Our hobby dealers keep asking for a small six-rotor FPV aircraft, the sort you fly through video goggles. Their customers already own tiny quads and want something different that still goes in a backpack. I expect about 150 a year. It's a middle-priced product: nobody expects the cheapest, but anything we spend up front has to come back from those 150.

It belongs in the 140 mm class, measured between opposite motors. Ready to fly, antennas and all, it should fit a bag compartment 220 x 220 mm and 110 mm high, and weigh no more than 160 g with its battery. Pilots bring their own packs: two cells, 7.4 V, 720 mAh, XT30 plug, up to 40 g, 65 to 85 mm long, 18 mm wide and 13 mm high, give or take half a millimetre on width and height. The pack must go in and out without tools and stay put in a 4 g turn. I want total lift of at least twice the flying weight at 7.4 V, and five minutes of gentle flying. The pilot should be able to set the camera anywhere from level to 30 degrees up. Dry weather only.

It has to take what the dealers stock: a six-motor driver board on a 16 x 16 mm M2 pattern, a digital video transmitter on 25.5 x 25.5 mm M2, a 14 mm wide camera with M2 threads in its sides, and an 18 mm square satellite module. Set-up is over micro USB. A dealer must be able to swap the camera, transmitter, radio receiver or satellite module without a soldering iron.

## Design

**Six rotors on a 140 mm circle**

With a 40 g pack I plan on about 143 g in the air, or 1.4 N. Twice that is 2.8 N, so each rotor must give at least 0.47 N at 7.4 V. I size the structure for 0.9 N a motor.

Six motors on a 140 mm circle stand 70 mm apart. Three-inch propellers (76 mm) would overlap. Two-and-a-half-inch ones would leave 6.5 mm between tips, but they ask more torque than a small motor has to spare. Two-inch ones sweep 53.9 mm and leave 16 mm. The swept outline is then 175 x 194 mm.

An arm straight ahead would put a motor in front of the camera. I turn the pattern so that the front arms lie 30° either side of the nose. The front blades still enter a wide picture from about 20° off its axis when the camera is level. That stays open: I must ask the buyer whether it will do.

The motor is a bought 1202.5 outrunner wound for 5,200 rpm/V, which gives 1.84 mN·m per ampere: 3.3 mN·m at 1.8 A steady and 5.8 at the 3.2 A peak. The propeller should absorb that peak near 33,000 rpm and lift about 0.8 N. A faster winding of 11,500 rpm/V would run toward 8.4 x 11,500 = 96,600 rpm unloaded on a full pack, and the propeller would overload it long before that. The flight board would have to limit its output to 45% in every profile, and one lost setting could burn a motor or overload the pack. At 0.45 x 11,500 = 5,200 rpm/V, full output gives the same speed and needs no limit. This winding may be harder to buy, so a source must be found before release, and its lift and current need a test.

The propeller pushes onto the 1.5 mm shaft with a 1.49 bore. At 0.75 mm radius the peak torque asks 5.8/0.75 = 7.7 N of friction, which needs a test. Neighbouring rotors turn opposite ways, so their torques cancel and their difference steers yaw.

**One plate for arms and body**

Separate arms would be cheaper to replace, but they need joints and screws six times over. I rout body, arms and side braces as one 2.5 mm plate. At 150 a year, routing needs no tool of its own and asks only for internal corners that a cutter can follow. Arms are 5 mm wide. Braces 2.4 mm wide tie the three motor pads of each side, while nose and tail stay open.

The material is phenolic laminate. It insulates, so bare solder joints and leads can't short through the frame, and it doesn't shade the antennas. Carbon laminate is about six times as strong and stiff, and the same outline can be cut from it; I keep it named as the alternative stock. Whether phenolic is enough in flight isn't shown. A middle arm sees 0.9 N x 43 mm over a section modulus of 5.2 mm³, or 7 MPa. The tightest spot is inboard of that, where the end of a strap slot leaves a neck 1.9 mm wide on each side of the arm root. Each neck is twisted to about 12 MPa. The laminate's shear strength, the notch and fatigue must be set against that; if they leave too little, the unused slots must go.

Motor screws are M2 x 4 from below. They enter the foot by 1.5 mm and stop 1.4 mm short of the windings. A longer standard screw would use up most of that gap.

**Twenty-five millimetres between the plates**

The driver board sits lowest, near the motor leads, with the flight board above it. Both ride on silicone grommets, so frame vibration reaches the motion sensor softened. The 16 mm stack screws end 13.5 mm above the main plate. The transmitter hangs from the 1.5 mm top plate, and its lower shield ends 6.8 mm below that plate. Posts 25 mm long leave 4.7 mm between them, where the camera's flat cable folds. Standing the transmitter on the stack instead would bury the flight board and its plugs.

The posts are 7075 aluminium, 4 mm across and tapped M2 at both ends. They also serve as rails: the camera cheeks, satellite cradle and receiver carrier slide down them and are trapped by the roof, so they need no screws of their own.

These mounts and the battery loop are powder-printed PA12. Moulds wouldn't pay at this volume. Printed polyurethane would stretch over a post and absorb more of a knock, but its layers can part. Nylon hardly stretches, so every sleeve is slit. It clears the post at 4.4 mm except for two rings of 3.9 mm that grip. I estimate 7 N to slide a rear sleeve and 19 N for a cheek.

The camera hangs between two cheeks on one M2 screw a side. A squeezed rubber washer under each head keeps the friction up, and pads behind the camera stop it at 6° below level and 36° above it. The satellite module slopes 30° down toward the tail and the video antenna leans back 36°, so both come level or upright when the aircraft flies fast with its nose down.

**Holding packs that differ by a millimetre**

A strap suits any pack but must be threaded under the electronics. I use an open loop under the plate, with 19 mm between its inner walls. PA12 won't stretch to the pack's height, so two sponge strips under the plate, 5 mm high, press the pack onto the loop's floor. They squeeze by 1.4 mm on a 12.5 mm pack and 2.4 mm on a 13.5 mm one, for an estimated 10 to 21 N. A 4 g turn on 40 g is 1.6 N. Even at a friction coefficient of 0.3, the floor alone holds 3 N.

Every screw head above the pack is countersunk. The satellite tray dips behind the frame, so packs longer than about 74 mm must sit forward of centre, by just over 5 mm for the longest.

**Wires, assembly and service**

Three leads run along each arm under tape to the driver board. Battery leads are tied up under the plate's left edge, through the rear light hole, and rise through the open tail bay. A drop of glue on the plate keeps the tie from creeping. The flight board is a 24 mm square board with micro USB on its left. It leaves the bench loaded and tested, with four harnesses soldered on, each ending in a keyed plug. The transmitter's wires and the camera cable are long enough to plug in with the roof lifted 25 mm.

Assembly runs upward: press nuts, motors, stack, posts, the tie on the battery leads, then satellite cradle, receiver carrier and camera down the posts. The tie waits for the posts because a lead crosses under one of their screws. The roof follows with the transmitter already hung, then antennas, battery loop, sponge strips and, last, the propellers. For service, the control antenna unclips and four screws free the roof. The camera, receiver and satellite module then unplug and slide up the posts.

**Against the brief**

- Span 140 mm: met.
- Bag 220 x 220 x 110 mm: met, at 175 x 194 mm and 94 mm to the antenna's top.
- 160 g: met on estimate. I budgeted 95 g without the pack; adding up the pieces gives nearer 103, so about 143 g flying. To be weighed.
- Lift twice the weight at 7.4 V: estimated 2.7 times, and a little over three on a full pack. To be tested.
- Five minutes: 0.72 Ah x 0.8 / 6 A is 5.8 minutes, if hover takes the 6 A I expect. To be tested.
- Pack without tools: to be tested with the thickest one, which has only 0.2 mm to spare under the loop's top bar. A print error of 0.3 mm would stop it, so the opening must be made higher. Loose battery leads would brush the pack and, rubbed through, could short an unfused pack, so a tie holds them up against the plate beside the pack. Above it, 16.1 - 13.5 = 2.6 mm is free, enough for a 1.7 mm lead with just over 0.8 to spare, but not for a tie 1 mm thick as well. Holding at 4 g: 3 N against 1.6 N on paper with fresh sponge; its slackening with age must be worked out, and the hold tested with the thinnest pack.
- Camera from level to 30°: met, with stops at 6° below level and 36° above it. The camera meets each stop as near as 3 mm to the pivot, so a print error of 0.3 mm costs 5.7° and still leaves the whole range. With a stop exactly at level, an error of 0.1 mm could cost nearly two degrees of it.
- Stocked boards, camera and module, micro USB: met, with M2 holes on 16 x 16 and 25.5 x 25.5 mm, 14 mm between the cheeks and 18.6 mm for the module. An XT30 lead is fitted.
- Swaps without soldering: met for the four units named. Motors and the battery lead are still soldered.
- Dry weather only: relied on, since the boards and motors are open.
- Cost: not costed. Parts, labour and outlay over 150 aircraft must be added up.

The main weakness is a crash. About 15 N at one motor puts 15 x 43 / 5.2 = 124 MPa into an arm, roughly where phenolic breaks. A middle arm should go sooner, at the necks beside its strap slot. A broken arm means a new plate. Pilots who expect to hit things need the carbon plate, which isn't in the model yet. Whether to make it standard is for the buyer to answer. The arms should also ring near 75 Hz, which the flight controller's filters must cope with.

There are no legs: the aircraft stands on an 11 mm long loop and rocks on uneven ground. Without a pack it would be close to tipping onto its tail, so the loop's floor runs on 8.5 mm toward the tail as a tongue. There is no fuse or power switch either; pulling the plug is the only isolation. Whether to fuse the battery lead has still to be settled with the buyer.

design.py (build123d, millimetres) builds the pieces and their assembly, and ends with product, the parts list, where each made piece names the folder of its shop programs. Its other words: bodies: what moves as one, the first standing still; joins: how the copies of a body hold; joints: a tree, each at 0 in the pose drawn; holds_by: the pair that keeps a setting, or hand, or load; flexible: thin and springy; stops: copies that meet at the end of a range; cables: drawn only; order: each copy with the way it comes from, and how far; show: about six seconds of the product at work; in_place: wound, tied or threaded where it sits; carries: the load of its use; yearly: how many are made in a year; spec: the ratings, loads, sizes and flows of such a product; drives: what moves each axis; tools: tool points with their payload; balances: it walks, flies, swims or balances; tolerances: datums, sizes and fits that matter, by piece. Part 1 of 2:

FILE: design.py
"""CA-HEX 140: a six-rotor FPV aircraft. Nose toward -x, left side toward -y; it stands on its battery loop."""
import math

from build123d import *


ON_FLOOR = (Align.CENTER, Align.CENTER, Align.MIN)
HANGING = (Align.CENTER, Align.CENTER, Align.MAX)
FLIP = Rot(180, 0, 0)

# M2 hardware
M2, M2_PITCH, M2_CLEAR, M2_PILOT = 2.0, 0.4, 2.2, 1.6
CAP_HEAD_D, CAP_HEAD_H, CAP_KEY = 3.8, 2.0, 1.5
FLAT_HEAD_D, FLAT_KEY = 4.5, 1.3  # ISO 10642: every head over the pack lies flush
WAFER_HEAD_D, WAFER_HEAD_H = 3.4, 0.7
NUT_AF, NUT_H, LOCK_NUT_H = 4.0, 1.6, 2.2
WASHER_D, WASHER_T = 5.0, 0.3
SOFT_WASHER_T = 0.4  # 0.5 of rubber, squeezed by a fifth
SHORT_POST_SCREW_L, LONG_POST_SCREW_L, LOOP_SCREW_L = 6, 8, 5
MOTOR_SCREW_L = 4  # nearly four turns in the foot; the tip stays 1.4 under the windings, 0.95 at the worst
PRESS_NUT_D, PRESS_NUT_T, PRESS_NUT_L, PRESS_NUT_KNURL, PRESS_NUT_HOLE = 4.5, 0.8, 1.5, 3.28, 3.2

# Signal plugs, standard JST SH without their contacts, and antenna plugs, standard U.FL
SH_PITCH, SH_SOCKET_H, SH_SOCKET_L, SH_PLUG_H, SH_PLUG_IN, SH_PLUG_OUT = 1.0, 2.9, 4.25, 1.9, 3.0, 2.0
STACK_WAYS, SERIAL_WAYS, SH_TIGHT = 8, 4, 0.06  # a plug is held by friction on its flanks
UFL_D, UFL_H, UFL_BASE_W, UFL_BASE_T, UFL_MATED_H, UFL_TAIL_L, UFL_TAIL_W = 2.0, 1.25, 2.6, 0.35, 2.4, 3.5, 1.4
UFL_LEAD_Z = UFL_MATED_H - UFL_TAIL_W / 2

SPAN = 140.0
ARM_R, ARM_SWEEP = SPAN / 2, 30
BRACE_ANGLES = (60, 120, 240, 300)
ARM_ANGLES = (210, 270, 330, 30, 90, 150)  # front, middle, rear on the left; rear, middle, front on the right
PLATE_Z, PLATE_T = 17.5, 2.5
DECK = PLATE_Z + PLATE_T
ARM_W, BRACE_W, PAD_R = 5.0, 2.4, 7.2
BODY_L, BODY_W = 57.6, 34.0
BAY_W, BAY_X, BAY_R = 13.4, 14.0, 4.0
SIDE_BLEND, ARM_BLEND, NOSE_BLEND, NOSE_R, PAD_BLEND, BRACE_BLEND = 10.0, 20.0, 6.0, 3.4, 12.0, 1.5
STRAP_SLOT_L, STRAP_SLOT_W, STRAP_SLOT_Y = 16.0, 4.6, 14.5
LIGHT_HOLE_D, LIGHT_HOLE_X, LIGHT_HOLE_Y = 4.5, 16.8, 12.0
LOOP_SCREWS = [(0, -6.5), (0, 6.5)]  # the battery loop's own two screws, in press nuts
SHAFT_RELIEF_D = 4.0  # room for the shaft clip
MOTOR_PCD = 9.0  # standard motor foot, 4 x M2 on 9
STACK_PITCH = 16.0  # standard 16 x 16 stack

# Posts and top plate
POST_D, POST_L, POST_CHAMFER = 4.0, 25.0, 0.2
POST_THREAD, POST_DRILL = 6.5, 8.0
POST_X, FRONT_POST_Y, REAR_POST_Y = 24.5, 11.7, 10.7
FRONT_POSTS = [(-POST_X, -FRONT_POST_Y), (-POST_X, FRONT_POST_Y)]
REAR_POSTS = [(POST_X, -REAR_POST_Y), (POST_X, REAR_POST_Y)]
POSTS = FRONT_POSTS + REAR_POSTS
TOP_Z, TOP_T = DECK + POST_L, 1.5
ROOF = TOP_Z + TOP_T
TOP_WEB_L, TOP_WINDOW_D, TOP_BAY_R = 23.2, 17.0, 3.5
FRONT_LEG_W, REAR_LEG_W = 6.0, 6.6
TOP_NOTCH_L, TOP_NOTCH_Y, TOP_NOTCH_R, TOP_LOBE_R = 13.0, 10.7, 1.8, 2.9
VTX_PITCH, SPARE_PITCH = 25.5, 20.0  # standard whoop pattern, and a standard 20 x 20 one that stays empty

# Motor 1202.5, nine teeth and twelve poles; heights above the arm
TEETH, POLES = 9, 12
SHAFT_D, SHAFT_FROM, SHAFT_TO = 1.5, 0.1, 14.2
FOOT_D, FOOT_H, FOOT_WEB = 3.4, 2.5, 2.2
TUBE_D, TUBE_H, TUBE_BORE, TUBE_STEP_D = 5.0, 7.6, 3.2, 5.8
BEARING_D, BEARING_H, BEARING_PLAY = 4.0, 2.0, 0.04  # 681XZZ
BEARING_ZS = (0.9, TUBE_H - BEARING_H)
STATOR_D, STATOR_H, STATOR_Z = 12.0, 2.5, 3.8
YOKE_D, TOOTH_W, SHOE_T, SLOT_GAP = 6.2, 1.0, 0.5, 0.9
COIL_FROM, COIL_TO, COIL_WIDTHS, COIL_BUILD = 3.2, 5.2, (2.0, 3.3), 0.9
BELL_D, RING_T, RING_Z, RING_H = 16.0, 0.6, 2.9, 4.2
MAGNET_T, MAGNET_H, MAGNET_ARC, MAGNET_Z = 1.2, 3.0, 25, 3.5
CAP_Z, CAP_TOP, CAP_T, CAP_FLAT_D, CAP_BOSS_D = 6.5, 9.8, 0.8, 8.0, 2.4
WINDOW_FROM, WINDOW_TO, SPOKE_W = 3.6, 6.9, 0.8
THRUST_D, THRUST_T, CLIP_D, CLIP_T, GROOVE_D = 2.4, 0.2, 2.8, 0.3, 1.1
WIRE_D, WIRE_PITCH = 0.9, 1.0
LEAD_SLEEVE_FROM, LEAD_SLEEVE_L, SHRINK_T = 57.5, 4.5, 0.25

# Propeller, 2 inch with three blades, pushed on a standard 1.5 mm shaft
HUB_D, HUB_H, HUB_HOLE_D, HUB_HOLE_PITCH, PROP_BORE = 10.0, 5.0, 1.9, 5.0, 1.49
BLADES, CAMBER = 3, 0.07
# radius, leading edge (ahead, high), trailing edge (ahead, high), thickness
BLADE_ROWS = [(2.8, 3.6, 4.1, -3.7, 0.9, 0.9), (8.0, 4.0, 4.7, -4.9, 0.6, 0.8), (12.0, 4.1, 5.1, -5.6, 0.4, 0.7),
              (16.0, 3.9, 5.1, -4.7, 0.8, 0.6), (20.0, 3.5, 4.9, -3.2, 1.6, 0.5), (23.5, 2.9, 4.6, -2.0, 2.5, 0.45),
              (25.8, 2.1, 4.3, -1.8, 2.7, 0.4), (26.9, 0.2, 3.5, -1.6, 2.8, 0.3)]
ROTOR_TURNS = (262, 38, 278, 7, 18, 147)
ROTOR_NAMES = ("front left", "middle left", "rear left", "rear right", "middle right", "front right")

# Tape round the arms, from and to along the arm
TAPE_T, TAPE_RISE = 0.3, 1.6
LAP_T, LAP_W, LAP_PITCH, LAP_SLANT = 0.15, 3.0, 7.0, 25  # where one turn lies over the last
LONG_TAPE, SHORT_TAPE, WHITE_TAPE = (37.5, 57.0), (40.0, 57.0), (28.0, 57.0)

# Boards, on silicone grommets whose ends are drawn squeezed by a tenth; a nut under the lowest clamps each stack screw to the plate
BOARD_T, GROMMET_D, GROMMET_WAIST, GROMMET_SHORT, GROMMET_LONG = 1.2, 4.8, 3.0, 0.8, 1.8
ESC_L, ESC_W, ESC_Z = 34.0, 27.0, DECK + NUT_H + GROMMET_SHORT
ESC_PAD_PITCH, ESC_PAD_W, ESC_PAD_L, SOLDER_H = 2.9, 1.9, 2.2, 0.3
BATTERY_PAD_Y, SIGNAL_PAD_PITCH, SIGNAL_PADS_Y = 3.5, 1.8, -6.0
CHIP_W, CHIP_H, DRIVER_PITCH = 3.0, 0.8, 6.0
BRIDGE_ROWS = ((8.5, (-13.5, -3.6, 0, 3.6, 13.5)), (2.6, (-12.0, -4.0, 4.0, 12.0)))
HARNESS_SOCKET_X, HARNESS_SOCKET_Y = -15.1, 4.5  # upright, ahead of the flight board and open from above
FC_W, FC_CORNER, FC_Z = 24.0, 2.0, ESC_Z + BOARD_T + 2 * GROMMET_LONG
STACK_TOP = FC_Z + BOARD_T + GROMMET_SHORT
FC_PAD_PITCH, FC_PAD_EDGE, SIGNAL_D = 1.27, 10.9, 0.6
USB_W, USB_L, USB_H, USB_SHELL, USB_OUT = 7.5, 5.0, 2.5, 0.3, 0.6  # micro USB B
VTX_W, VTX_EAR_D, SHIELD_W, SHIELD_ARM, SHIELD_H, SHIELD_T = 29.0, 7.0, 28.0, 19.6, 2.2, 0.2
VTX_Z = TOP_Z - NUT_H - GROMMET_LONG - BOARD_T
VTX_GROMMET_Z = VTX_Z - GROMMET_LONG
# The transmitter's three sockets stand in open bays of its shields; the antenna's lies under the top plate's right notch
VTX_UFL_X, VTX_UFL_Y, VTX_UFL_TURN, VTX_SOCKET_Y, BAY_ROOM = -3.0, 12.6, 55, 6.5, 0.8
RIBBON_SOCKET_Y, RIBBON_SOCKET_L, RIBBON_SOCKET_H = -2.0, 3.0, 1.0  # at the rear edge
EDGE_PAD_D, EDGE_PAD_PITCH, EDGE_PADS, EDGE_PADS_X = 0.6, 1.1, 5, -5.0
STACK_SCREW_L, VTX_SCREW_L = 16, 10

# Printed mounts
SLEEVE_D, LEAD_IN = 6.5, 0.3
# A sleeve clears its post but for a ring near each end, and is captive between the plates; a rear one slides at about 7 N, a cheek's at 19
SLEEVE_BORE, SLEEVE_GRIP, GRIP_LAND, GRIP_INSET = 4.4, 3.9, 1.0, 1.2
GRIP_BAND = (-0.15, 0.06)  # every gripping ring is gauged to this, so that the widest one still grips
SLIT_W = 0.8  # nylon doesn't stretch as polyurethane does, so each sleeve is slit and springs open

# Camera and cheeks; cheek points are (x, height above the main plate)
CAMERA_W, CAMERA_H, CAMERA_FRONT, CAMERA_BACK = 14.0, 16.0, -2.0, 3.0  # standard 14 mm nano camera
LENS_D, LENS_NECK_D, LENS_NECK_L, LENS_L, GLASS_D = 10.0, 8.0, 3.0, 8.0, 6.0
CAMERA_THREAD, PIVOT_SCREW_L = 3.3, 5.0
PIVOT_X, PIVOT_H, CAMERA_TILT, TILT_RANGE = -34.5, 12.0, 25, (-6, 36)  # 6 beyond the need at each end, for print errors
RIBBON_W, RIBBON_T, RIBBON_L, RIBBON_FOLD = 11.0, 0.25, 10.0, 1.2
RIBBON_TOP = CAMERA_H / 2 + RIBBON_T / 2 + RIBBON_FOLD
CHEEK_T, CHEEK_H, CHEEK_EDGE = 2.2, 24.0, 0.5
WASHER_SEAT_D = 5.4
STOP_T, STOP_REACH = 0.7, 6.0  # the pad behind the camera that ends its tilt
SENSOR_W, SENSOR_T = 12.0, 0.8
CHEEK_RIM = [(-POST_X, 21.8), (-31.5, 23.8), (-38.0, 21.9), (-42.3, 17.5), (-43.6, 12.5), (-42.0, 7.3), (-38.0, 3.4), (-33.0, 0.9), (-29.0, 0.0)]
CHEEK_SLOTS = [((-36.3, 18.6), (-30.7, 20.1), 3.6), ((-37.6, 7.1), (-32.0, 4.4), 3.2)]
CHEEK_HOLES = [((PIVOT_X, PIVOT_H), M2_CLEAR), ((-31.2, 13.0), 1.6), ((-40.0, 14.0), 3.6)]

# Antenna mount and antennas
MOUNT_FRONT, MOUNT_BACK, MOUNT_W, MOUNT_T, MOUNT_R = 20.5, 35.0, 28.0, 2.0, 2.5
MAST_X, MAST_LEAN, MAST_D, MAST_L = 25.2, 36, 5.8, 17.0
MAST_BORE, MAST_GRIP, MAST_RING_Z = 3.8, 3.2, 4.0  # two rings bite into the stem's soft sheath
MAST_PLUG_PLAY = 0.3  # the rings don't stretch, so they are notched for the corners of the antenna's plug
EYE_X, EYE_H, EYE_D, EYE_BORE, EYE_L = 32.8, 3.8, 6.0, 2.8, 7.5
EYE_THROAT = 2.2  # the eyes are too stiff to thread, so they are open below and the antenna snaps in
STEM_D, STEM_FROM, COLLAR_D, NECK_D, NECK_FROM = 3.5, 2.0, 4.6, 6.2, 32.0
RADOME_D, RADOME_FROM, RADOME_CONE, RADOME_TO = 14.0, 36.5, 2.8, 52.0
WHITE_D, WHITE_FROM, WHITE_L = 5.8, 20.7, 11.3
DIPOLE_L, DIPOLE_D, DIPOLE_ROOT_D, BALUN_D, BALUN_OUT = 57.0, 1.2, 3.0, 4.2, 6.2
COAX_D = 1.13

# Satellite cradle: the tray's own x runs down its slope
CRADLE_H, TRAY_X, TRAY_DROP, TRAY_SLOPE = 8.5, 33.4, 2.9, 30
TRAY_TO, TRAY_W, TRAY_H, TRAY_FLOOR, TRAY_WALL = 17.2, 26.8, 7.2, 1.2, 1.3
CRADLE_ARM_T, CRADLE_ARM_H, CRADLE_ARM_L = 3.0, 7.0, 7.0
LIP_FROM, LIP_TO, LIP_H, LIP_GAP = -3.2, -1.9, 3.6, 8.0  # the lip in front of the module
GPS_W, GPS_H, GPS_PLAY, PATCH_H, GPS_BOARD_T = 18.0, 6.0, 0.3, 3.2, 0.8
FOAM_T, GPS_FOAM_T, GPS_FOAM_W = 1.0, 0.7, 15.0  # foam tape; the straps squeeze it by 30%
GPS_Z = TRAY_FLOOR + GPS_FOAM_T
STRAP_XS, STRAP_SCREW_Y, STRAP_W, STRAP_T, STRAP_RISE = (1.8, 10.0), 11.3, 4.0, 1.6, 1.8
STRAP_SCREW_L, STRAP_PILOT_D, STRAP_PILOT_L = 6.0, 1.7, 5.4

# Receiver carrier
CARRIER_H, CARRIER_FRONT, CARRIER_BACK, CARRIER_W, CARRIER_BOX_H, CARRIER_WALL = 8.0, 19.3, 33.7, 17.0, 4.8, 1.2
RX_L, RX_W, RX_BOARD_T, RX_PLAY, RX_SOCKET_Y = 11.0, 10.0, 0.8, 0.5, 2.4

# Battery loop, for a two-cell pack of 720 mAh whose section may be 0.5 over or under; the pack is the pilot's and is not fitted
PACK_W, PACK_H, PACK_SPREAD = 18.0, 13.0, 0.5
LOOP_L, LOOP_W, LOOP_WALL, LOOP_FLOOR, LOOP_R, LOOP_BAR_W, LOOP_BAR_T = 11.0, 28.4, 1.2, 1.4, 2.5, 38.0, 2.4
LOOP_GUSSET, LOOP_TIP = 5.0, 1.8
LOOP_TAIL_L, LOOP_TAIL_W = 8.5, 18.0  # the floor's tongue, which keeps the aircraft off its tail when it stands without a pack
LOOP_ROOM_W, LOOP_ROOM_R = PACK_W + 2 * PACK_SPREAD, 1.0  # two inner walls keep the pack square
LOOP_SCREW_SINK, LOOP_ACCESS_D = 0.4, 5.0
# The loop doesn't stretch, so a sponge pad before and behind it presses the pack on its floor: they give 1.4 to 2.4,
# press with 10 to 21 N together and hold 13 to 27 N along the pack, over thirty times its weight
SPONGE_W, SPONGE_H, SPONGE_X = 8.0, 5.0, 10.0

# Power lead: XT30 plug, and the capacitor in its sleeve
PLUG_X, PLUG_Y, PLUG_L, PLUG_W, PLUG_H, PLUG_PIN_PITCH = -34.0, -25.8, 13.7, 10.2, 5.2, 5.0
PLUG_BARE, PLUG_WAIST, PLUG_SLEEVE_END, PLUG_SLEEVE_T, PLUG_SLEEVE_D = 6.0, 19.5, 32.5, 0.5, 9.4
CAN_D, CAN_L, CAN_X = 6.3, 7.7, 23.0
POWER_D = 1.7
# A tie through the rear left light hole and round the plate's edge holds both leads up beside the pack; a drop of glue keeps it in place
TIE_W, TIE_T, TIE_ROOM_W, TIE_ROOM_H, TIE_HEAD_W, TIE_HEAD_T = 2.5, 1.0, 3.6, 4.3, 4.0, 3.0
TIE_Y, TIE_Z = -15.65, DECK - TIE_ROOM_H / 2


def polar(radius, angle):
    return radius * math.cos(math.radians(angle)), radius * math.sin(math.radians(angle))


def corners_near(sketch, *points):
    """The sketch's corners nearest to the points and to their mirror images across the centre line."""
    return [sketch.vertices().sort_by_distance((x, side * y, 0))[0] for x, y in points for side in (1, -1)]


def both_ends(x, y):
    return (x, y), (-x, y)


def square(pitch):
    return [(i * pitch / 2, j * pitch / 2) for i in (-1, 1) for j in (-1, 1)]


MOTORS = [polar(ARM_R, angle) for angle in ARM_ANGLES]
MOTOR_FEET = [polar(MOTOR_PCD / 2, 45 + 90 * k) for k in range(4)]
MOTOR_SCREWS = [(x + dx, y + dy) for (x, y), angle in zip(MOTORS, ARM_ANGLES) for dx, dy in (polar(MOTOR_PCD / 2, angle + 45 + 90 * k) for k in range(4))]
LIGHT_HOLES = [(i * LIGHT_HOLE_X, j * LIGHT_HOLE_Y) for i in (-1, 1) for j in (-1, 1)]


# ---------------------------------------------------------------- frame

def make_main_plate():
    with BuildPart() as plate:
        with BuildSketch() as outline:
            Rectangle(BODY_L, BODY_W)
            with PolarLocations(ARM_R / 2, len(ARM_ANGLES), ARM_SWEEP):
                Rectangle(ARM_R, ARM_W)
            with Locations(*MOTORS):
                Circle(PAD_R)
            with Locations((BAY_X + BODY_L / 2, 0), (-BAY_X - BODY_L / 2, 0)):
                RectangleRounded(BODY_L, BAY_W, BAY_R, mode=Mode.SUBTRACT)
            slope, reach = math.tan(math.radians(ARM_SWEEP)), ARM_W / 2 / math.cos(math.radians(ARM_SWEEP))
            fillet(corners_near(outline, *both_ends(ARM_W / 2, BODY_W / 2)), SIDE_BLEND)
            fillet(corners_near(outline, *both_ends((BODY_W / 2 - reach) / slope, BODY_W / 2)), ARM_BLEND)
            fillet(corners_near(outline, *both_ends(BODY_L / 2, BODY_L / 2 * slope - reach)), NOSE_BLEND)
            fillet(corners_near(outline, *both_ends(BODY_L / 2, BAY_W / 2)), NOSE_R)
            neck = ARM_R - math.sqrt(PAD_R ** 2 - (ARM_W / 2) ** 2)
            necks = [Vector(neck, way * ARM_W / 2).rotate(Axis.Z, angle) for angle in ARM_ANGLES[:3] for way in (1, -1)]
            fillet(corners_near(outline, *((p.X, p.Y) for p in necks)), PAD_BLEND)
            # A brace ties the three pads of each side; nose and tail stay open
            brace_r = ARM_R * math.cos(math.radians(ARM_SWEEP)) + PAD_R - BRACE_W / 2
            for angle in BRACE_ANGLES:
                with Locations(polar(brace_r, angle)):
                    Rectangle(BRACE_W, ARM_R, rotation=angle)
            inset = ARM_R / 2 - math.sqrt(PAD_R ** 2 - (PAD_R - BRACE_W) ** 2)
            roots = [Vector(brace_r - BRACE_W / 2, way * inset).rotate(Axis.Z, angle) for angle in BRACE_ANGLES[:2] for way in (1, -1)]
            fillet(corners_near(outline, *((p.X, p.Y) for p in roots)), BRACE_BLEND)
            with Locations((0, STRAP_SLOT_Y), (0, -STRAP_SLOT_Y)):
                SlotOverall(STRAP_SLOT_L, STRAP_SLOT_W, mode=Mode.SUBTRACT)
        extrude(amount=PLATE_T)
        with Locations(*LOOP_SCREWS):
            Hole(PRESS_NUT_HOLE / 2)
        with Locations(*LIGHT_HOLES):
            Hole(LIGHT_HOLE_D / 2)
        with Locations(*MOTORS):
            Hole(SHAFT_RELIEF_D / 2)
        with Locations(*MOTOR_SCREWS):
            Hole(M2_CLEAR / 2)
        with Locations(*(Pos(x, y) * FLIP for x, y in POSTS + square(STACK_PITCH))):
            CounterSinkHole(M2_CLEAR / 2, FLAT_HEAD_D / 2, counter_sink_angle=90)
    return plate.part


def make_top_plate():
    front_edge, rear_edge = FRONT_POST_Y + FRONT_LEG_W / 2, REAR_POST_Y + REAR_LEG_W / 2
    with BuildPart() as plate:
        with BuildSketch() as outline:
            Rectangle(TOP_WEB_L, 2 * TOP_NOTCH_Y)
            for side in (1, -1):
                for x, y, width in ((-POST_X, FRONT_POST_Y, FRONT_LEG_W), (POST_X, REAR_POST_Y, REAR_LEG_W)):
                    with Locations(((x + math.copysign(TOP_NOTCH_L / 2, x)) / 2, side * y)):
                        Rectangle(POST_X - TOP_NOTCH_L / 2, width)
                    with Locations((x, side * y)):
                        Circle(width / 2)
            with Locations(*square(VTX_PITCH)):
                Circle(TOP_LOBE_R)
            fillet(corners_near(outline, (-TOP_WEB_L / 2, front_edge - FRONT_LEG_W), (TOP_WEB_L / 2, rear_edge - REAR_LEG_W)), TOP_BAY_R)
            fillet(corners_near(outline, *both_ends(TOP_NOTCH_L / 2, TOP_NOTCH_Y)), TOP_NOTCH_R)
            fillet(corners_near(outline, (-TOP_NOTCH_L / 2, front_edge), (TOP_NOTCH_L / 2, rear_edge)), TOP_NOTCH_R - 0.4)
            lobe = VTX_PITCH / 2
            front, rear = (math.sqrt(TOP_LOBE_R ** 2 - (edge - lobe) ** 2) for edge in (front_edge, rear_edge))
            fillet(corners_near(outline, (-lobe - front, front_edge), (-lobe + front, front_edge), (lobe - rear, rear_edge), (lobe + rear, rear_edge)), TOP_NOTCH_R)
        extrude(amount=TOP_T)
        Hole(TOP_WINDOW_D / 2)
        with Locations(*POSTS, *square(VTX_PITCH), *square(SPARE_PITCH)):
            Hole(M2_CLEAR / 2)
    return plate.part


def make_post():
    with BuildPart() as post:
        Cylinder(POST_D / 2, POST_L, align=ON_FLOOR)
        chamfer(post.edges().filter_by(GeomType.CIRCLE), POST_CHAMFER)
        for end in (Plane.XY.offset(POST_L), Plane(origin=(0, 0, 0), z_dir=(0, 0, -1))):
            with Locations(end):  # tapped M2 at both ends
                Cylinder(M2 / 2, POST_THREAD, align=HANGING, mode=Mode.SUBTRACT)
                Cylinder(M2_PILOT / 2, POST_DRILL, align=HANGING, mode=Mode.SUBTRACT)
    return post.part


# ---------------------------------------------------------------- printed mounts

def ringed_bore(d, grip, start, end, rings):
    """A bore that narrows to a gripping ring at each of the heights; the rings' flanks are their lead-ins."""
    land, foot = GRIP_LAND / 2, (GRIP_LAND + d - grip) / 2
    wall = [point for z in rings for point in ((d / 2, z - foot), (grip / 2, z - land), (grip / 2, z + land), (d / 2, z + foot))]
    with BuildPart() as bore:
        with BuildSketch(Plane.XZ):
            Polygon((0, start), (d / 2, start), *wall, (d / 2, end), (0, end), align=None)
        revolve(axis=Axis.Z)
    return bore.part


def sleeve_bore(height):
    """With its slit toward +x."""
    rings = ringed_bore(SLEEVE_BORE, SLEEVE_GRIP, 0, height, (GRIP_INSET, height - GRIP_INSET))
    with BuildPart() as bore:
        add(rings)
        Box(SLEEVE_D / 2 + LEAD_IN, SLIT_W, height, align=(Align.MIN, Align.CENTER, Align.MIN))
    return bore.part


def make_right_cheek():
    inner, post, bore = CAMERA_W / 2, FRONT_POSTS[1], sleeve_bore(CHEEK_H)
    face = Plane.XZ.offset(-inner)
    with BuildPart() as cheek:
        with BuildSketch(face):
            with BuildLine():
                Spline(*CHEEK_RIM)
                Polyline(CHEEK_RIM[-1], (-POST_X, 0), CHEEK_RIM[0])
            make_face()
            for a, b, width in CHEEK_SLOTS:
                SlotCenterPoint(((a[0] + b[0]) / 2, (a[1] + b[1]) / 2), b, width, mode=Mode.SUBTRACT)
        extrude(amount=-CHEEK_T)
        chamfer(cheek.edges().filter_by(GeomType.BSPLINE), CHEEK_EDGE)
        with BuildSketch(face):  # the camera's back lands on the two flanks of this pad
            back = lambda tilt, up: Vector(PIVOT_X, PIVOT_H) + Vector(CAMERA_BACK, up).rotate(Axis.Z, -tilt)
            low, high = back(TILT_RANGE[0], -STOP_REACH), back(TILT_RANGE[1], STOP_REACH)
            Polygon(low, (high.X + 1.5, low.Y), high + Vector(1.5, 0), high, back(TILT_RANGE[1], STOP_REACH / 2), back(TILT_RANGE[0], -STOP_REACH / 2), align=None)
        extrude(amount=STOP_T)
        with BuildSketch(face):
            for at, d in CHEEK_HOLES:
                with Locations(at):
                    Circle(d / 2)
        extrude(amount=CHEEK_T, both=True, mode=Mode.SUBTRACT)
        with BuildSketch(face.offset(-CHEEK_T)):  # the washer's seat
            with Locations((PIVOT_X, PIVOT_H)):
                Circle(WASHER_SEAT_D / 2)
        extrude(amount=SOFT_WASHER_T, mode=Mode.SUBTRACT)
        with BuildSketch():  # the web that carries the sleeve
            lean = polar(SLEEVE_D / 2 - 0.1, -30)
            Polygon((-POST_X - SLEEVE_D / 2 + 0.1, inner), (-POST_X + 0.8, inner), (post[0] + lean[0], post[1] + lean[1]), post, (-POST_X - SLEEVE_D / 2 + 0.1, post[1]), align=None)
        extrude(amount=CHEEK_RIM[0][1])
        with Locations(post):
            Cylinder(SLEEVE_D / 2, CHEEK_H, align=ON_FLOOR)
            add(bore, mode=Mode.SUBTRACT)
    return cheek.part


def make_left_cheek():
    right = make_right_cheek()
    with BuildPart() as cheek:
        add(right)
        mirror(about=Plane.XZ, mode=Mode.REPLACE)
    return cheek.part


MAST = Pos(MAST_X, 0, MOUNT_T) * Rot(0, MAST_LEAN, 0)
MAST_RINGS = (MAST_RING_Z, MAST_L - GRIP_INSET)
EYE_YS = ((MOUNT_W - EYE_L) / 2, (EYE_L - MOUNT_W) / 2)


def make_antenna_mount():
    bore = ringed_bore(MAST_BORE, MAST_GRIP, -MAST_D, MAST_L, MAST_RINGS)
    with BuildPart() as mount:
        with Locations(MAST * Pos(0, 0, MAST_L)):
            Cylinder(MAST_D / 2, MAST_L + MAST_D / 2, align=HANGING)
        split(bisect_by=Plane.XY.offset(MOUNT_T / 2))
        with BuildSketch() as foot:
            with Locations(((MOUNT_FRONT + MOUNT_BACK) / 2, 0)):
                Rectangle(MOUNT_BACK - MOUNT_FRONT, MOUNT_W)
            fillet(foot.vertices().group_by(Axis.X)[0], MOUNT_R)
            with Locations((EYE_X - EYE_D / 2, 0)):
                Rectangle(EYE_D, MOUNT_W - 2 * EYE_L, align=(Align.MIN, Align.CENTER), mode=Mode.SUBTRACT)
        extrude(amount=MOUNT_T)
        for y in EYE_YS:
            with BuildSketch(Plane.XZ.offset(-y)):
                with Locations((EYE_X, EYE_H)):
                    Circle(EYE_D / 2)
                Polygon((EYE_X - EYE_D / 2, 0), (EYE_X + EYE_D / 2 - LEAD_IN, 0), (EYE_X + EYE_D / 2, MOUNT_T), (EYE_X + EYE_D / 2, EYE_H), (EYE_X - EYE_D / 2, EYE_H), align=None)
            extrude(amount=EYE_L / 2, both=True)
        with BuildSketch(Plane.XZ):
            with Locations((EYE_X, EYE_H)):
                Circle(EYE_BORE / 2)
                Rectangle(EYE_THROAT, EYE_H, align=(Align.CENTER, Align.MAX))
            with Locations((EYE_X, 0)):
                Trapezoid(DIPOLE_ROOT_D + LEAD_IN, MOUNT_T, 75, align=(Align.CENTER, Align.MIN))
        extrude(amount=MOUNT_W / 2, both=True, mode=Mode.SUBTRACT)
        with Locations(MAST):
            add(bore, mode=Mode.SUBTRACT)
            Box(UFL_MATED_H - UFL_BASE_T + MAST_PLUG_PLAY, UFL_BASE_W + MAST_PLUG_PLAY, MAST_L, align=ON_FLOOR, mode=Mode.SUBTRACT)
        with Locations(*REAR_POSTS):
            Hole(M2_CLEAR / 2)
    return mount.part


TRAY = Pos(TRAY_X, 0, -TRAY_DROP) * Rot(0, TRAY_SLOPE, 0)
GPS_X = TRAY_TO - TRAY_WALL - GPS_PLAY - GPS_W / 2
STRAP_SCREWS = [(x, side * STRAP_SCREW_Y) for x in STRAP_XS for side in (1, -1)]


def make_gps_cradle():
    bore = sleeve_bore(CRADLE_H)
    on_tray = lambda x, z: ((TRAY * Pos(x, 0, z)).position.X, (TRAY * Pos(x, 0, z)).position.Z)
    with BuildPart() as cradle:
        with BuildSketch(Plane(TRAY)):
            with Locations((TRAY_TO / 2, 0)):
                Rectangle(TRAY_TO, TRAY_W)
        extrude(amount=TRAY_H)
        for x, y in REAR_POSTS:
            with BuildSketch(Plane.XZ.offset(-y)):
                Polygon((x, 0), (x + CRADLE_ARM_L - 2, 0), on_tray(0, 0), on_tray(1, TRAY_H), on_tray(0, TRAY_H), (x + CRADLE_ARM_L, CRADLE_ARM_H), (x, CRADLE_ARM_H), align=None)
            extrude(amount=CRADLE_ARM_T / 2, both=True)
        with BuildSketch(Plane(TRAY).offset(TRAY_FLOOR)):
            with Locations((GPS_X, 0)):
                Rectangle(GPS_W + 2 * GPS_PLAY, GPS_W + 2 * GPS_PLAY)
        extrude(amount=TRAY_H, mode=Mode.SUBTRACT)
        with Locations(TRAY * Pos(LIP_FROM, 0, 0)):
            Box(-LIP_FROM, 2 * REAR_POST_Y - 1.0, TRAY_FLOOR, align=(Align.MIN, Align.CENTER, Align.MIN))
            for side in (1, -1):
                with Locations((0, side * (REAR_POST_Y - 0.5 + LIP_GAP / 2) / 2)):
                    Box(LIP_TO - LIP_FROM, REAR_POST_Y - 0.5 - LIP_GAP / 2, LIP_H, align=(Align.MIN, Align.CENTER, Align.MIN))
        with Locations(*(Pos(x, y) * Rot(0, 0, math.copysign(90, -y)) for x, y in REAR_POSTS)):  # the slits face each other
            Cylinder(SLEEVE_D / 2, CRADLE_H, align=ON_FLOOR)
            add(bore, mode=Mode.SUBTRACT)
        with Locations(*(TRAY * Pos(x, y, TRAY_H) for x, y in STRAP_SCREWS)):
            Hole(STRAP_PILOT_D / 2, STRAP_PILOT_L)
    return cradle.part


def make_gps_strap():
    proud = GPS_Z + GPS_H - TRAY_H
    foot = STRAP_SCREW_Y - WAFER_HEAD_D / 2 - 0.1
    with BuildPart() as strap:
        with BuildSketch(Plane.YZ):
            with BuildLine():
                ThreePointArc((-GPS_W / 2 + 0.5, proud), (0, STRAP_RISE), (GPS_W / 2 - 0.5, proud))
                Polyline((GPS_W / 2 - 0.5, proud), (foot - 0.3, 0), (TRAY_W / 2, 0), (TRAY_W / 2, STRAP_T), (foot, STRAP_T), (foot - 0.7, proud + STRAP_T))
                ThreePointArc((foot - 0.7, proud + STRAP_T), (0, STRAP_RISE + STRAP_T), (0.7 - foot, proud + STRAP_T))
                Polyline((0.7 - foot, proud + STRAP_T), (-foot, STRAP_T), (-TRAY_W / 2, STRAP_T), (-TRAY_W / 2, 0), (0.3 - foot, 0), (-GPS_W / 2 + 0.5, proud))
            make_face()
        extrude(amount=STRAP_W / 2, both=True)
        fillet([e for e in strap.edges().filter_by(Axis.Z) if abs(e.center().Y) > STRAP_SCREW_Y], 1.2)
        with Locations((0, STRAP_SCREW_Y), (0, -STRAP_SCREW_Y)):
            Hole(M2_CLEAR / 2)
    return strap.part


CARRIER_X = (CARRIER_FRONT + CARRIER_BACK) / 2
RX_X, RX_Z = CARRIER_FRONT + RX_L / 2, CARRIER_H - CARRIER_WALL - FOAM_T


def make_receiver_carrier():
    bore = sleeve_bore(CARRIER_H)
    with BuildPart() as carrier:
        with Locations((CARRIER_X, 0, CARRIER_H)):
            Box(CARRIER_BACK - CARRIER_FRONT, CARRIER_W, CARRIER_BOX_H, align=HANGING)
        with Locations((POST_X, 0, CARRIER_H)):  # the web to the sleeves
            Box(SLEEVE_D - 0.6, 2 * REAR_POST_Y, CARRIER_BOX_H, align=HANGING)
        with Locations(*REAR_POSTS):
            Cylinder(SLEEVE_D / 2, CARRIER_H, align=ON_FLOOR)
            add(bore, mode=Mode.SUBTRACT)
        with Locations((CARRIER_X, 0, CARRIER_H - CARRIER_WALL)):  # the channel in which the receiver hangs on foam tape
            Box(CARRIER_BACK - CARRIER_FRONT, RX_W + 2 * RX_PLAY, CARRIER_BOX_H, align=HANGING, mode=Mode.SUBTRACT)
    return carrier.part


def make_battery_loop():
    room_h, cell_w = PLATE_Z - LOOP_BAR_T - LOOP_FLOOR, (LOOP_W - LOOP_ROOM_W) / 2 - 2 * LOOP_WALL
    with BuildPart() as loop:
        with BuildSketch(Plane.YZ) as section:
            Rectangle(LOOP_W, PLATE_Z, align=(Align.CENTER, Align.MIN))
            fillet(section.vertices().group_by(Axis.Y)[0], LOOP_R)
            Polygon(*[(side * y, z) for side in (1, -1) for y, z in [(LOOP_W / 2, PLATE_Z - LOOP_GUSSET), (LOOP_BAR_W / 2, PLATE_Z - LOOP_TIP), (LOOP_BAR_W / 2, PLATE_Z)][::side]], align=None)
            with Locations((0, LOOP_FLOOR + room_h / 2)):
                RectangleRounded(LOOP_ROOM_W, room_h, LOOP_ROOM_R, mode=Mode.SUBTRACT)
                with GridLocations(LOOP_W - 2 * LOOP_WALL - cell_w, 0, 2, 1):  # the double walls take a landing past the pack
                    SlotOverall(room_h, cell_w, rotation=90, mode=Mode.SUBTRACT)
        extrude(amount=LOOP_L / 2, both=True)
        ends = loop.faces().filter_by(Axis.X)
        chamfer([edge for end in ends for edge in end.inner_wires().sort_by(SortBy.LENGTH)[-1].edges()], LEAD_IN)
        with Locations((LOOP_L / 2, 0)):  # the tongue lies below the lead-in, so that the pack doesn't catch
            Box(LOOP_TAIL_L, LOOP_TAIL_W, LOOP_FLOOR - LEAD_IN, align=(Align.MIN, Align.CENTER, Align.MIN))
        with Locations(*LOOP_SCREWS):
            Cylinder(LOOP_ACCESS_D / 2, LOOP_FLOOR, align=ON_FLOOR, mode=Mode.SUBTRACT)
        with Locations(*(Pos(x, y, PLATE_Z - LOOP_BAR_T) * FLIP for x, y in LOOP_SCREWS)):
            CounterSinkHole(M2_CLEAR / 2, FLAT_HEAD_D / 2 + LOOP_SCREW_SINK, LOOP_BAR_T, counter_sink_angle=90)
    return loop.part


def make_battery_pad():
    """A length of D strip across the pack; its round back leads the pack in from either end."""
    with BuildPart() as pad:
        with BuildSketch(Plane.XZ):
            with BuildLine():
                side = SPONGE_H - SPONGE_W / 2
                Polyline((-SPONGE_W / 2, side), (-SPONGE_W / 2, 0), (SPONGE_W / 2, 0), (SPONGE_W / 2, side))
                ThreePointArc((SPONGE_W / 2, side), (0, SPONGE_H), (-SPONGE_W / 2, side))
            make_face()
        extrude(amount=PACK_W / 2, both=True)
    return pad.part


# ---------------------------------------------------------------- motor: origin on the arm, leads toward -x

def make_motor_base():
    with BuildPart() as base:
        with BuildSketch():
            for angle in (45, -45):
                Rectangle(MOTOR_PCD, FOOT_WEB, rotation=angle)
            with Locations(*MOTOR_FEET):
                Circle(FOOT_D / 2)
        extrude(amount=FOOT_H)
        Cylinder(TUBE_STEP_D / 2, STATOR_Z, align=ON_FLOOR)
        Cylinder(TUBE_D / 2, TUBE_H, align=ON_FLOOR)
        Hole(TUBE_BORE / 2)
        Cylinder(BEARING_D / 2, BEARING_ZS[0] + BEARING_H, align=ON_FLOOR, mode=Mode.SUBTRACT)
        with Locations((0, 0, TUBE_H)):
            Hole(BEARING_D / 2, BEARING_H)
        with Locations(*MOTOR_FEET):
            Hole(M2 / 2)
    return base.part


def make_stator():
    with BuildPart() as stator:
        with BuildSketch():
            Circle(STATOR_D / 2)
            Circle(STATOR_D / 2 - SHOE_T, mode=Mode.SUBTRACT)
            with PolarLocations(STATOR_D / 2, TEETH, 180 / TEETH):
                Rectangle(4 * SHOE_T, SLOT_GAP, mode=Mode.SUBTRACT)
            with PolarLocations((STATOR_D - SHOE_T) / 4, TEETH):
                Rectangle((STATOR_D - SHOE_T) / 2, TOOTH_W)
            Circle(YOKE_D / 2)
            Circle(TUBE_D / 2, mode=Mode.SUBTRACT)
        extrude(amount=STATOR_H)
    return stator.part


def make_coil():
    with BuildPart() as coil:
        for r, width in zip((COIL_FROM, COIL_TO), COIL_WIDTHS):
            with BuildSketch(Plane.YZ.offset(r)):
                RectangleRounded(width, STATOR_H + 2 * COIL_BUILD, 0.8)
        loft()
        Box(STATOR_D, TOOTH_W, STATOR_H, mode=Mode.SUBTRACT)
    return coil.part


def make_ring(outer, bore, height):
    with BuildPart() as ring:
        Cylinder(outer / 2, height, align=ON_FLOOR)
        Hole(bore / 2)
    return ring.part


def make_motor_bearing():
    with BuildPart() as bearing:
        Cylinder(BEARING_D / 2, BEARING_H, align=ON_FLOOR)
        Hole((SHAFT_D + BEARING_PLAY) / 2)
        with BuildSketch(Plane.XY, Plane.XY.offset(BEARING_H)):  # the shields lie below the rings
            Circle(BEARING_D / 2 - 0.35)
            Circle(SHAFT_D / 2 + 0.35, mode=Mode.SUBTRACT)
        extrude(amount=0.15, both=True, mode=Mode.SUBTRACT)
    return bearing.part


CLIP_Z = BEARING_ZS[0] - THRUST_T - CLIP_T


def make_motor_shaft():
    with BuildPart() as shaft:
        with Locations((0, 0, SHAFT_FROM)):
            Cylinder(SHAFT_D / 2, SHAFT_TO - SHAFT_FROM, align=ON_FLOOR)
        chamfer(shaft.edges().filter_by(GeomType.CIRCLE), 0.15)
        with BuildSketch(Plane.XY.offset(CLIP_Z)):
            Circle(SHAFT_D)
            Circle(GROOVE_D / 2, mode=Mode.SUBTRACT)
        extrude(amount=CLIP_T, mode=Mode.SUBTRACT)
    return shaft.part


def make_shaft_clip():
    with BuildPart() as clip:
        with BuildSketch():
            Circle(CLIP_D / 2)
            Circle(GROOVE_D / 2, mode=Mode.SUBTRACT)
            Rectangle(CLIP_D, 0.8 * GROOVE_D, align=(Align.MIN, Align.CENTER), mode=Mode.SUBTRACT)
        extrude(amount=CLIP_T)
    return clip.part


def make_bell_cap():
    seat, rim, flat = BELL_D / 2 - RING_T, RING_Z + RING_H, CAP_FLAT_D / 2
    with BuildSketch() as windows:
        Circle(WINDOW_TO)
        Circle(WINDOW_FROM, mode=Mode.SUBTRACT)
        with PolarLocations(WINDOW_TO / 2, TEETH):
            Rectangle(WINDOW_TO + 1, SPOKE_W, mode=Mode.SUBTRACT)
        fillet(windows.vertices(), 0.5)
    with BuildPart() as cap:
        with BuildSketch(Plane.XZ):
            Polygon((SHAFT_D / 2, TUBE_H), (CAP_BOSS_D / 2, TUBE_H), (CAP_BOSS_D / 2 + 0.6, CAP_TOP - CAP_T), (flat, CAP_TOP - CAP_T), (WINDOW_TO - 0.2, rim), (WINDOW_TO - 0.2, CAP_Z),
                    (seat, CAP_Z), (seat, rim + 0.2), (flat + 0.5, CAP_TOP), (SHAFT_D / 2, CAP_TOP), align=None)
        revolve(axis=Axis.Z)
        extrude(windows.sketch, amount=CAP_TOP, mode=Mode.SUBTRACT)
    return cap.part


def make_rotor_ring():
    with BuildPart() as ring:
        Cylinder(BELL_D / 2, RING_H, align=ON_FLOOR)
        chamfer(ring.edges().filter_by(GeomType.CIRCLE), 0.25)
        Hole(BELL_D / 2 - RING_T)
    return ring.part


def make_magnet():
    with BuildPart() as magnet:
        with BuildSketch(Plane.XZ):
            with Locations((BELL_D / 2 - RING_T, 0)):
                Rectangle(MAGNET_T, MAGNET_H, align=(Align.MAX, Align.MIN))
        revolve(axis=Axis.Z, revolution_arc=MAGNET_ARC)
    return magnet.part


def make_lead_sleeve():
    with BuildPart() as sleeve:
        with BuildSketch(Plane.YZ):
            SlotCenterToCenter(2 * WIRE_PITCH, WIRE_PITCH + 2 * SHRINK_T)
            SlotCenterToCenter(2 * WIRE_PITCH, WIRE_PITCH, mode=Mode.SUBTRACT)
        extrude(amount=LEAD_SLEEVE_L)
    return sleeve.part


def make_propeller(hand):
    """hand 1 lifts when it turns anticlockwise, seen from above; -1 is its mirror image."""
    with BuildPart() as blade:
        for r, lead_y, lead_z, trail_y, trail_z, thick in BLADE_ROWS:
            lead, trail = Vector(hand * lead_y, lead_z), Vector(hand * trail_y, trail_z)
            chord = trail - lead
            up = Vector(chord.Y, -chord.X).normalized() * hand
            crest = lead + chord * 0.4 + up * CAMBER * chord.length
            with BuildSketch(Plane.YZ.offset(r)):
                with BuildLine():
                    Spline(lead + up * 0.12, crest + up * thick / 2, trail + up * 0.1)
                    Line(trail + up * 0.1, trail - up * 0.1)
                    Spline(trail - up * 0.1, crest - up * thick / 2, lead - up * 0.12)
                    Line(lead - up * 0.12, lead + up * 0.12)
                make_face()
        loft()
    with BuildPart() as propeller:
        Cylinder(HUB_D / 2, HUB_H, align=ON_FLOOR)
        fillet(propeller.edges().filter_by(GeomType.CIRCLE), 0.3)
        with PolarLocations(0, BLADES):
            add(blade.part)
        Hole(PROP_BORE / 2)
        with GridLocations(HUB_HOLE_PITCH, 0, 2, 1):
            Hole(HUB_HOLE_D / 2)
    return propeller.part


WIRE_Z = DECK + WIRE_PITCH / 2 + SHRINK_T


def make_tape(reach):
    """Wound round an arm and its three leads."""
    with BuildSketch() as inside:
        with BuildLine():
            Polyline((-ARM_W / 2, PLATE_T), (-ARM_W / 2, 0), (ARM_W / 2, 0), (ARM_W / 2, PLATE_T))
            ThreePointArc((ARM_W / 2, PLATE_T), (0, PLATE_T + TAPE_RISE), (-ARM_W / 2, PLATE_T))
        make_face()
    length = reach[1] - reach[0]
    with BuildPart() as tape:
        with BuildSketch(Plane.YZ.offset(reach[0])):
            add(inside.sketch)
            offset(amount=TAPE_T + LAP_T)
        extrude(amount=length)
        with BuildSketch():
            with Locations((reach[0] + length / 2, 0)):
                with GridLocations(LAP_PITCH, 0, int(length // LAP_PITCH), 1):
                    Rectangle(LAP_W, 2 * ARM_W, rotation=LAP_SLANT)
        extrude(amount=2 * PLATE_T, both=True, mode=Mode.INTERSECT)
        with BuildSketch(Plane.YZ.offset(reach[0])):
            add(inside.sketch)
            offset(amount=TAPE_T)
        extrude(amount=length)
        with BuildSketch(Plane.YZ.offset(reach[0])):
            add(inside.sketch)
        extrude(amount=length, mode=Mode.SUBTRACT)
    return tape.part


def make_foam_tape(width, thickness):
    with BuildPart() as tape:
        Box(width, width, thickness, align=ON_FLOOR)
    return tape.part


# ---------------------------------------------------------------- electronics

ESC_PAD_XS = [(k - 4) * ESC_PAD_PITCH for k in range(9)]
ESC_PADS = [Pos(x, side * ESC_W / 2) * Rot(0, 0, 90 * side) for x in ESC_PAD_XS for side in (1, -1)] + [Pos(ESC_L / 2, side * BATTERY_PAD_Y) for side in (1, -1)]


def facing_front(x, y, z):
    return Plane(origin=(x, y, z), x_dir=(0, 1, 0), z_dir=(-1, 0, 0)).location


# The mouths of the signal sockets and the seats of the antenna sockets, each on its own board
ESC_SOCKET = Pos(HARNESS_SOCKET_X, HARNESS_SOCKET_Y, BOARD_T + SH_SOCKET_L) * Rot(0, 0, 90)
VTX_SOCKET = facing_front(-VTX_W / 2, VTX_SOCKET_Y, -SH_SOCKET_H / 2)
RX_SOCKET = facing_front(-RX_L / 2, 0, RX_BOARD_T + SH_SOCKET_H / 2)
GPS_SOCKET = facing_front(0.4 - GPS_W / 2 - SH_SOCKET_L, 0, SH_SOCKET_H / 2)
VTX_UFL = Pos(VTX_UFL_X, VTX_UFL_Y, BOARD_T) * Rot(0, 0, VTX_UFL_TURN)
RX_UFL = Pos(RX_L / 2 - 2.0, -RX_SOCKET_Y, RX_BOARD_T)


def keyed_section(width):
    with BuildSketch() as section:
        Rectangle(width, SH_PLUG_H)
        chamfer(section.vertices().group_by(Axis.Y)[0], 0.5)
    return section.sketch


def make_signal_plug(ways):
    """It goes in toward -z as far as its grip; two cut corners key it."""
    nose = keyed_section((ways + 1) * SH_PITCH + SH_TIGHT)
    with BuildPart() as plug:
        extrude(nose, amount=-SH_PLUG_IN)
        chamfer(plug.faces().sort_by(Axis.Z)[0].edges(), LEAD_IN)
        Box((ways + 2) * SH_PITCH, SH_PLUG_H + 0.4, SH_PLUG_OUT, align=ON_FLOOR)
    return plug.part


def signal_socket(ways):
    mouth = keyed_section((ways + 1) * SH_PITCH)
    with BuildPart() as socket:
        Box((ways + 2) * SH_PITCH, SH_SOCKET_H, SH_SOCKET_L, align=HANGING)
        extrude(mouth, amount=-SH_PLUG_IN, mode=Mode.SUBTRACT)
    return socket.part


def antenna_socket():
    with BuildPart() as socket:
        Box(UFL_BASE_W, UFL_BASE_W, UFL_BASE_T, align=ON_FLOOR)
        Cylinder(UFL_D / 2, UFL_H, align=ON_FLOOR)
    return socket.part


def make_antenna_plug():
    """The origin is on the board; the lead leaves toward +x."""
    with BuildPart() as plug:
        with Locations((0, 0, UFL_BASE_T)):
            Cylinder(UFL_BASE_W / 2, UFL_MATED_H - UFL_BASE_T, align=ON_FLOOR)
        with Locations((0, 0, UFL_LEAD_Z)):
            Box(UFL_TAIL_L, UFL_TAIL_W, UFL_TAIL_W, align=(Align.MIN, Align.CENTER, Align.CENTER))
        Cylinder(UFL_D / 2, UFL_H, align=ON_FLOOR, mode=Mode.SUBTRACT)
    return plug.part

def make_motor_board():
    socket = signal_socket(STACK_WAYS)
    with BuildPart() as board:
        with BuildSketch():
            RectangleRounded(ESC_L, ESC_W, 2.5)
        extrude(amount=BOARD_T)
        with Locations(*square(STACK_PITCH)):
            Hole(GROMMET_WAIST / 2)
        # Eighteen half bridges below and six controllers above
        with Locations(*[(x, side * y) for y, xs in BRIDGE_ROWS for x in xs for side in (1, -1)]):
            Box(CHIP_W, CHIP_W, CHIP_H, align=HANGING)
        with Locations((0, 0, BOARD_T)):
            with GridLocations(DRIVER_PITCH, DRIVER_PITCH, 3, 2):
                Box(CHIP_W, CHIP_W, CHIP_H, align=ON_FLOOR)
            with Locations((0, -STACK_PITCH / 2)):  # the rail's capacitors
                with GridLocations(2.0, 0, 4, 1):
                    Box(1.2, 2.0, 1.0, align=ON_FLOOR)
            with Locations((1.0 - ESC_L / 2, SIGNAL_PADS_Y)):  # spare signal pads
                with GridLocations(0, SIGNAL_PAD_PITCH, 1, 6):
                    Box(1.6, 1.1, 0.2, align=ON_FLOOR)
        with Locations(ESC_SOCKET):
            add(socket)
    return board.part


def make_solder_pad():
    """A tinned pad that wraps round the motor board's edge."""
    with BuildPart() as pad:
        with Locations((SOLDER_H, 0, 0)):
            Box(ESC_PAD_L + SOLDER_H, ESC_PAD_W, BOARD_T + SOLDER_H, align=(Align.MAX, Align.CENTER, Align.MIN))
        fillet(pad.edges().filter_by(Axis.Z).group_by(Axis.X)[-1], SOLDER_H - 0.05)
        Box(ESC_PAD_L, ESC_PAD_W, BOARD_T, align=(Align.MAX, Align.CENTER, Align.MIN), mode=Mode.SUBTRACT)
    return pad.part


def make_flight_board():
    with BuildPart() as board:
        with BuildSketch() as outline:
            Rectangle(FC_W, FC_W)
            chamfer(outline.vertices(), FC_CORNER)
        extrude(amount=BOARD_T)
        with Locations(*square(STACK_PITCH)):
            Hole(GROMMET_WAIST / 2)
    return board.part


def make_usb_socket():
    """Micro USB B, its mouth toward -y."""
    with BuildPart() as socket:
        with BuildSketch(Plane.XZ) as mouth:
            Rectangle(USB_W, USB_H, align=(Align.CENTER, Align.MIN))
            chamfer(mouth.vertices().group_by(Axis.Y)[0], 1.0)
            fillet(mouth.vertices().group_by(Axis.Y)[-1], 0.5)
        extrude(amount=-USB_L)
        with BuildSketch(Plane.XZ):
            add(mouth.sketch_local)
            offset(amount=-USB_SHELL)
            with Locations((0, 1.6)):  # the contact tongue
                Rectangle(5.0, 0.6, mode=Mode.SUBTRACT)
        extrude(amount=-3.5, mode=Mode.SUBTRACT)
        with Locations((2.5, 1.8, USB_H), (-2.5, 1.8, USB_H)):  # the latch windows
            Box(0.8, 1.1, 2 * USB_SHELL, mode=Mode.SUBTRACT)
    return socket.part


def make_grommet(lower_end):
    with BuildPart() as grommet:
        Cylinder(GROMMET_D / 2, lower_end + BOARD_T + GROMMET_LONG, align=ON_FLOOR)
        chamfer(grommet.edges().filter_by(GeomType.CIRCLE), 0.3)
        with BuildSketch(Plane.XY.offset(lower_end)):
            Circle(GROMMET_D)
            Circle(GROMMET_WAIST / 2, mode=Mode.SUBTRACT)
        extrude(amount=BOARD_T, mode=Mode.SUBTRACT)
        Hole(M2 / 2 + 0.05)
    return grommet.part


def make_transmitter_board():
    socket, coaxial = signal_socket(SERIAL_WAYS), antenna_socket()
    with BuildPart() as board:
        with BuildSketch():
            Rectangle(VTX_W, VTX_W)
            with Locations(*square(VTX_PITCH)):
                Circle(VTX_EAR_D / 2)
                Circle(GROMMET_WAIST / 2, mode=Mode.SUBTRACT)
            with PolarLocations(VTX_PITCH / math.sqrt(2) + VTX_EAR_D / 2, 4, 45):  # the grommets slip in from the corners
                Rectangle(VTX_EAR_D, 1.6, mode=Mode.SUBTRACT)
            with Locations(Pos(EDGE_PADS_X, -VTX_W / 2), Pos(-VTX_W / 2, 0) * Rot(0, 0, 90)):  # half holes in the left and front edges
                with GridLocations(EDGE_PAD_PITCH, 0, EDGE_PADS, 1):
                    Circle(EDGE_PAD_D / 2, mode=Mode.SUBTRACT)
        extrude(amount=BOARD_T)
        with Locations((0, 0, BOARD_T)):  # video processor and radio under the shields
            Box(11.0, 11.0, 1.2, align=ON_FLOOR)
        with GridLocations(9.0, 0, 2, 1):
            Box(7.0, 7.0, 1.0, align=HANGING)
        with Locations((SHIELD_W / 2, RIBBON_SOCKET_Y)):  # the camera's socket
            Box(RIBBON_SOCKET_L, RIBBON_W + 1.0, RIBBON_SOCKET_H, align=(Align.MAX, Align.CENTER, Align.MAX))
        with Locations(VTX_SOCKET):
            add(socket)
        with Locations(VTX_UFL):
            add(coaxial)
    return board.part


# Bays as (x, y, length, width) of what stands in them; the lower shield is drawn turned over
UPPER_BAYS = [(VTX_UFL_X + 0.5, VTX_UFL_Y, UFL_BASE_W + 2.0, UFL_BASE_W + 1.0)]
LOWER_BAYS = [((SH_SOCKET_L - VTX_W) / 2, -VTX_SOCKET_Y, SH_SOCKET_L, (SERIAL_WAYS + 2) * SH_PITCH),
              ((SHIELD_W - RIBBON_SOCKET_L) / 2, -RIBBON_SOCKET_Y, RIBBON_SOCKET_L, RIBBON_W + 1.0)]


def make_shield(bays, clip_sides):
    with BuildPart() as shield:
        with BuildSketch() as plan:
            Rectangle(SHIELD_W, SHIELD_ARM)
            Rectangle(SHIELD_ARM, SHIELD_W)
            for x, y, length, width in bays:
                with Locations((x, y)):
                    Rectangle(length + 2 * BAY_ROOM, width + 2 * BAY_ROOM, mode=Mode.SUBTRACT)
        extrude(amount=SHIELD_H)
        with BuildSketch():
            add(plan.sketch)
            offset(amount=-SHIELD_T, kind=Kind.INTERSECTION)
        extrude(amount=SHIELD_H - SHIELD_T, mode=Mode.SUBTRACT)
        with Locations(*(Rot(0, 0, side) * Pos(SHIELD_W / 2, 0) for side in clip_sides)):  # the clips that hold the lid
            with GridLocations(0, 3.0, 1, 2):
                Box(0.3, 1.4, 0.9, align=ON_FLOOR)
    return shield.part


def make_camera_housing():
    """The pivot is the origin; the camera looks toward -x."""
    with BuildPart() as housing:
        with BuildSketch(Plane.YZ.offset(CAMERA_FRONT)):
            RectangleRounded(CAMERA_W, CAMERA_H, 1.2)
        extrude(amount=CAMERA_BACK - CAMERA_FRONT)
        with BuildSketch(Plane.YZ.offset(CAMERA_FRONT)):
            Circle(LENS_NECK_D / 2 - 0.5)
        extrude(amount=CAMERA_BACK - CAMERA_FRONT, mode=Mode.SUBTRACT)
        for side in (1, -1):
            with Locations(Plane(origin=(0, side * CAMERA_W / 2, 0), z_dir=(0, side, 0))):
                Hole(M2 / 2, CAMERA_THREAD)
    return housing.part


def make_camera_lens():
    with BuildPart() as lens:
        with BuildSketch():
            front, neck = CAMERA_FRONT - LENS_L, CAMERA_FRONT - LENS_NECK_L
            Polygon((0, 0), (0, LENS_NECK_D / 2 - 0.5), (CAMERA_FRONT, LENS_NECK_D / 2 - 0.5), (CAMERA_FRONT, LENS_D / 2 - 0.4), (CAMERA_FRONT - 1.2, LENS_D / 2 - 0.4), (CAMERA_FRONT - 1.2, LENS_NECK_D / 2),
                    (neck, LENS_NECK_D / 2), (neck - 1.0, LENS_D / 2), (front + 0.3, LENS_D / 2), (front, LENS_D / 2 - 0.3), (front, LENS_D / 2 - 0.8), (front + 0.5, GLASS_D / 2), (front + 1.2, GLASS_D / 2), (front + 1.2, 0), align=None)
        revolve(axis=Axis.X)
    return lens.part


def make_front_glass():
    seat = CAMERA_FRONT - LENS_L + 1.2
    with BuildPart() as glass:
        with BuildSketch():
            with BuildLine():
                Polyline((seat - 1.4, 0), (seat, 0), (seat, GLASS_D / 2), (seat - 0.7, GLASS_D / 2))
                TangentArc((seat - 1.4, 0), (seat - 0.7, GLASS_D / 2), tangent=(0, 1))
            make_face()
        revolve(axis=Axis.X)
    return glass.part


def make_sensor_board():
    """Image sensor in front, cable socket behind."""
    with BuildPart() as board:
        with BuildSketch(Plane.YZ.offset(CAMERA_BACK)):
            RectangleRounded(SENSOR_W, CAMERA_H - 2.0, 1.0)
        extrude(amount=SENSOR_T)
        with Locations((CAMERA_BACK, 0, 0)):
            Box(1.2, 5.0, 4.0)
        with Locations((CAMERA_BACK + 1.2, 0, 3.0)):
            Box(1.0, SENSOR_W, 3.0)
    return board.part


def make_camera_ribbon():
    """The slack of the flat cable, folded over the camera."""
    back, top = CAMERA_BACK + 1.2, CAMERA_H / 2 + RIBBON_T / 2
    with BuildPart() as ribbon:
        with BuildSketch(Plane.XZ):
            with BuildLine():
                FilletPolyline((back, 4.5 + RIBBON_T / 2), (back, top), (0, top), radius=0.8)
                ThreePointArc((0, top), (-RIBBON_FOLD / 2, top + RIBBON_FOLD / 2), (0, RIBBON_TOP))
                Line((0, RIBBON_TOP), (RIBBON_L, RIBBON_TOP))
                offset(amount=RIBBON_T / 2, side=Side.BOTH)
            make_face()
        extrude(amount=RIBBON_W / 2, both=True)
    return ribbon.part


def make_antenna_stem():
    """Along z from the foot of the mast."""
    with BuildPart() as stem:
        with BuildSketch(Plane.XZ):
            Polygon((0, STEM_FROM), (STEM_D / 2 - LEAD_IN, STEM_FROM), (STEM_D / 2, STEM_FROM + LEAD_IN), (STEM_D / 2, MAST_L), (COLLAR_D / 2, MAST_L), (COLLAR_D / 2, NECK_FROM), (0, NECK_FROM), align=None)
        revolve(axis=Axis.Z)
    return stem.part


def make_video_antenna():
    with BuildPart() as antenna:
        with BuildSketch(Plane.XZ) as profile:
            Polygon((0, NECK_FROM), (COLLAR_D / 2, NECK_FROM), (NECK_D / 2, NECK_FROM + 0.5), (NECK_D / 2, RADOME_FROM),
                    (RADOME_D / 2 - 2.0, RADOME_FROM), (RADOME_D / 2, RADOME_FROM + RADOME_CONE), (RADOME_D / 2 - 0.2, RADOME_TO), (0, RADOME_TO), align=None)
            fillet([v for v in profile.vertices() if v.X > NECK_D / 2 + 1], 1.2)
            with Locations((RADOME_D / 2, RADOME_FROM + RADOME_CONE + 0.6)):  # the seam between the cap and its base
                Rectangle(0.4, 0.2, mode=Mode.SUBTRACT)
        revolve(axis=Axis.Z)
    return antenna.part


def make_control_antenna():
    with BuildPart() as antenna:
        for d, length in ((DIPOLE_D, DIPOLE_L), (DIPOLE_ROOT_D, MOUNT_W), (BALUN_D, MOUNT_W - 2 * EYE_L - 0.4)):
            Cylinder(d / 2, length, rotation=(90, 0, 0))
        with BuildSketch(Plane.YZ):
            SlotOverall(BALUN_D + 1.0, BALUN_D - 0.6)
        extrude(amount=BALUN_OUT)
        fillet(antenna.faces().sort_by(Axis.X)[-1].edges(), 0.6)
    return antenna.part
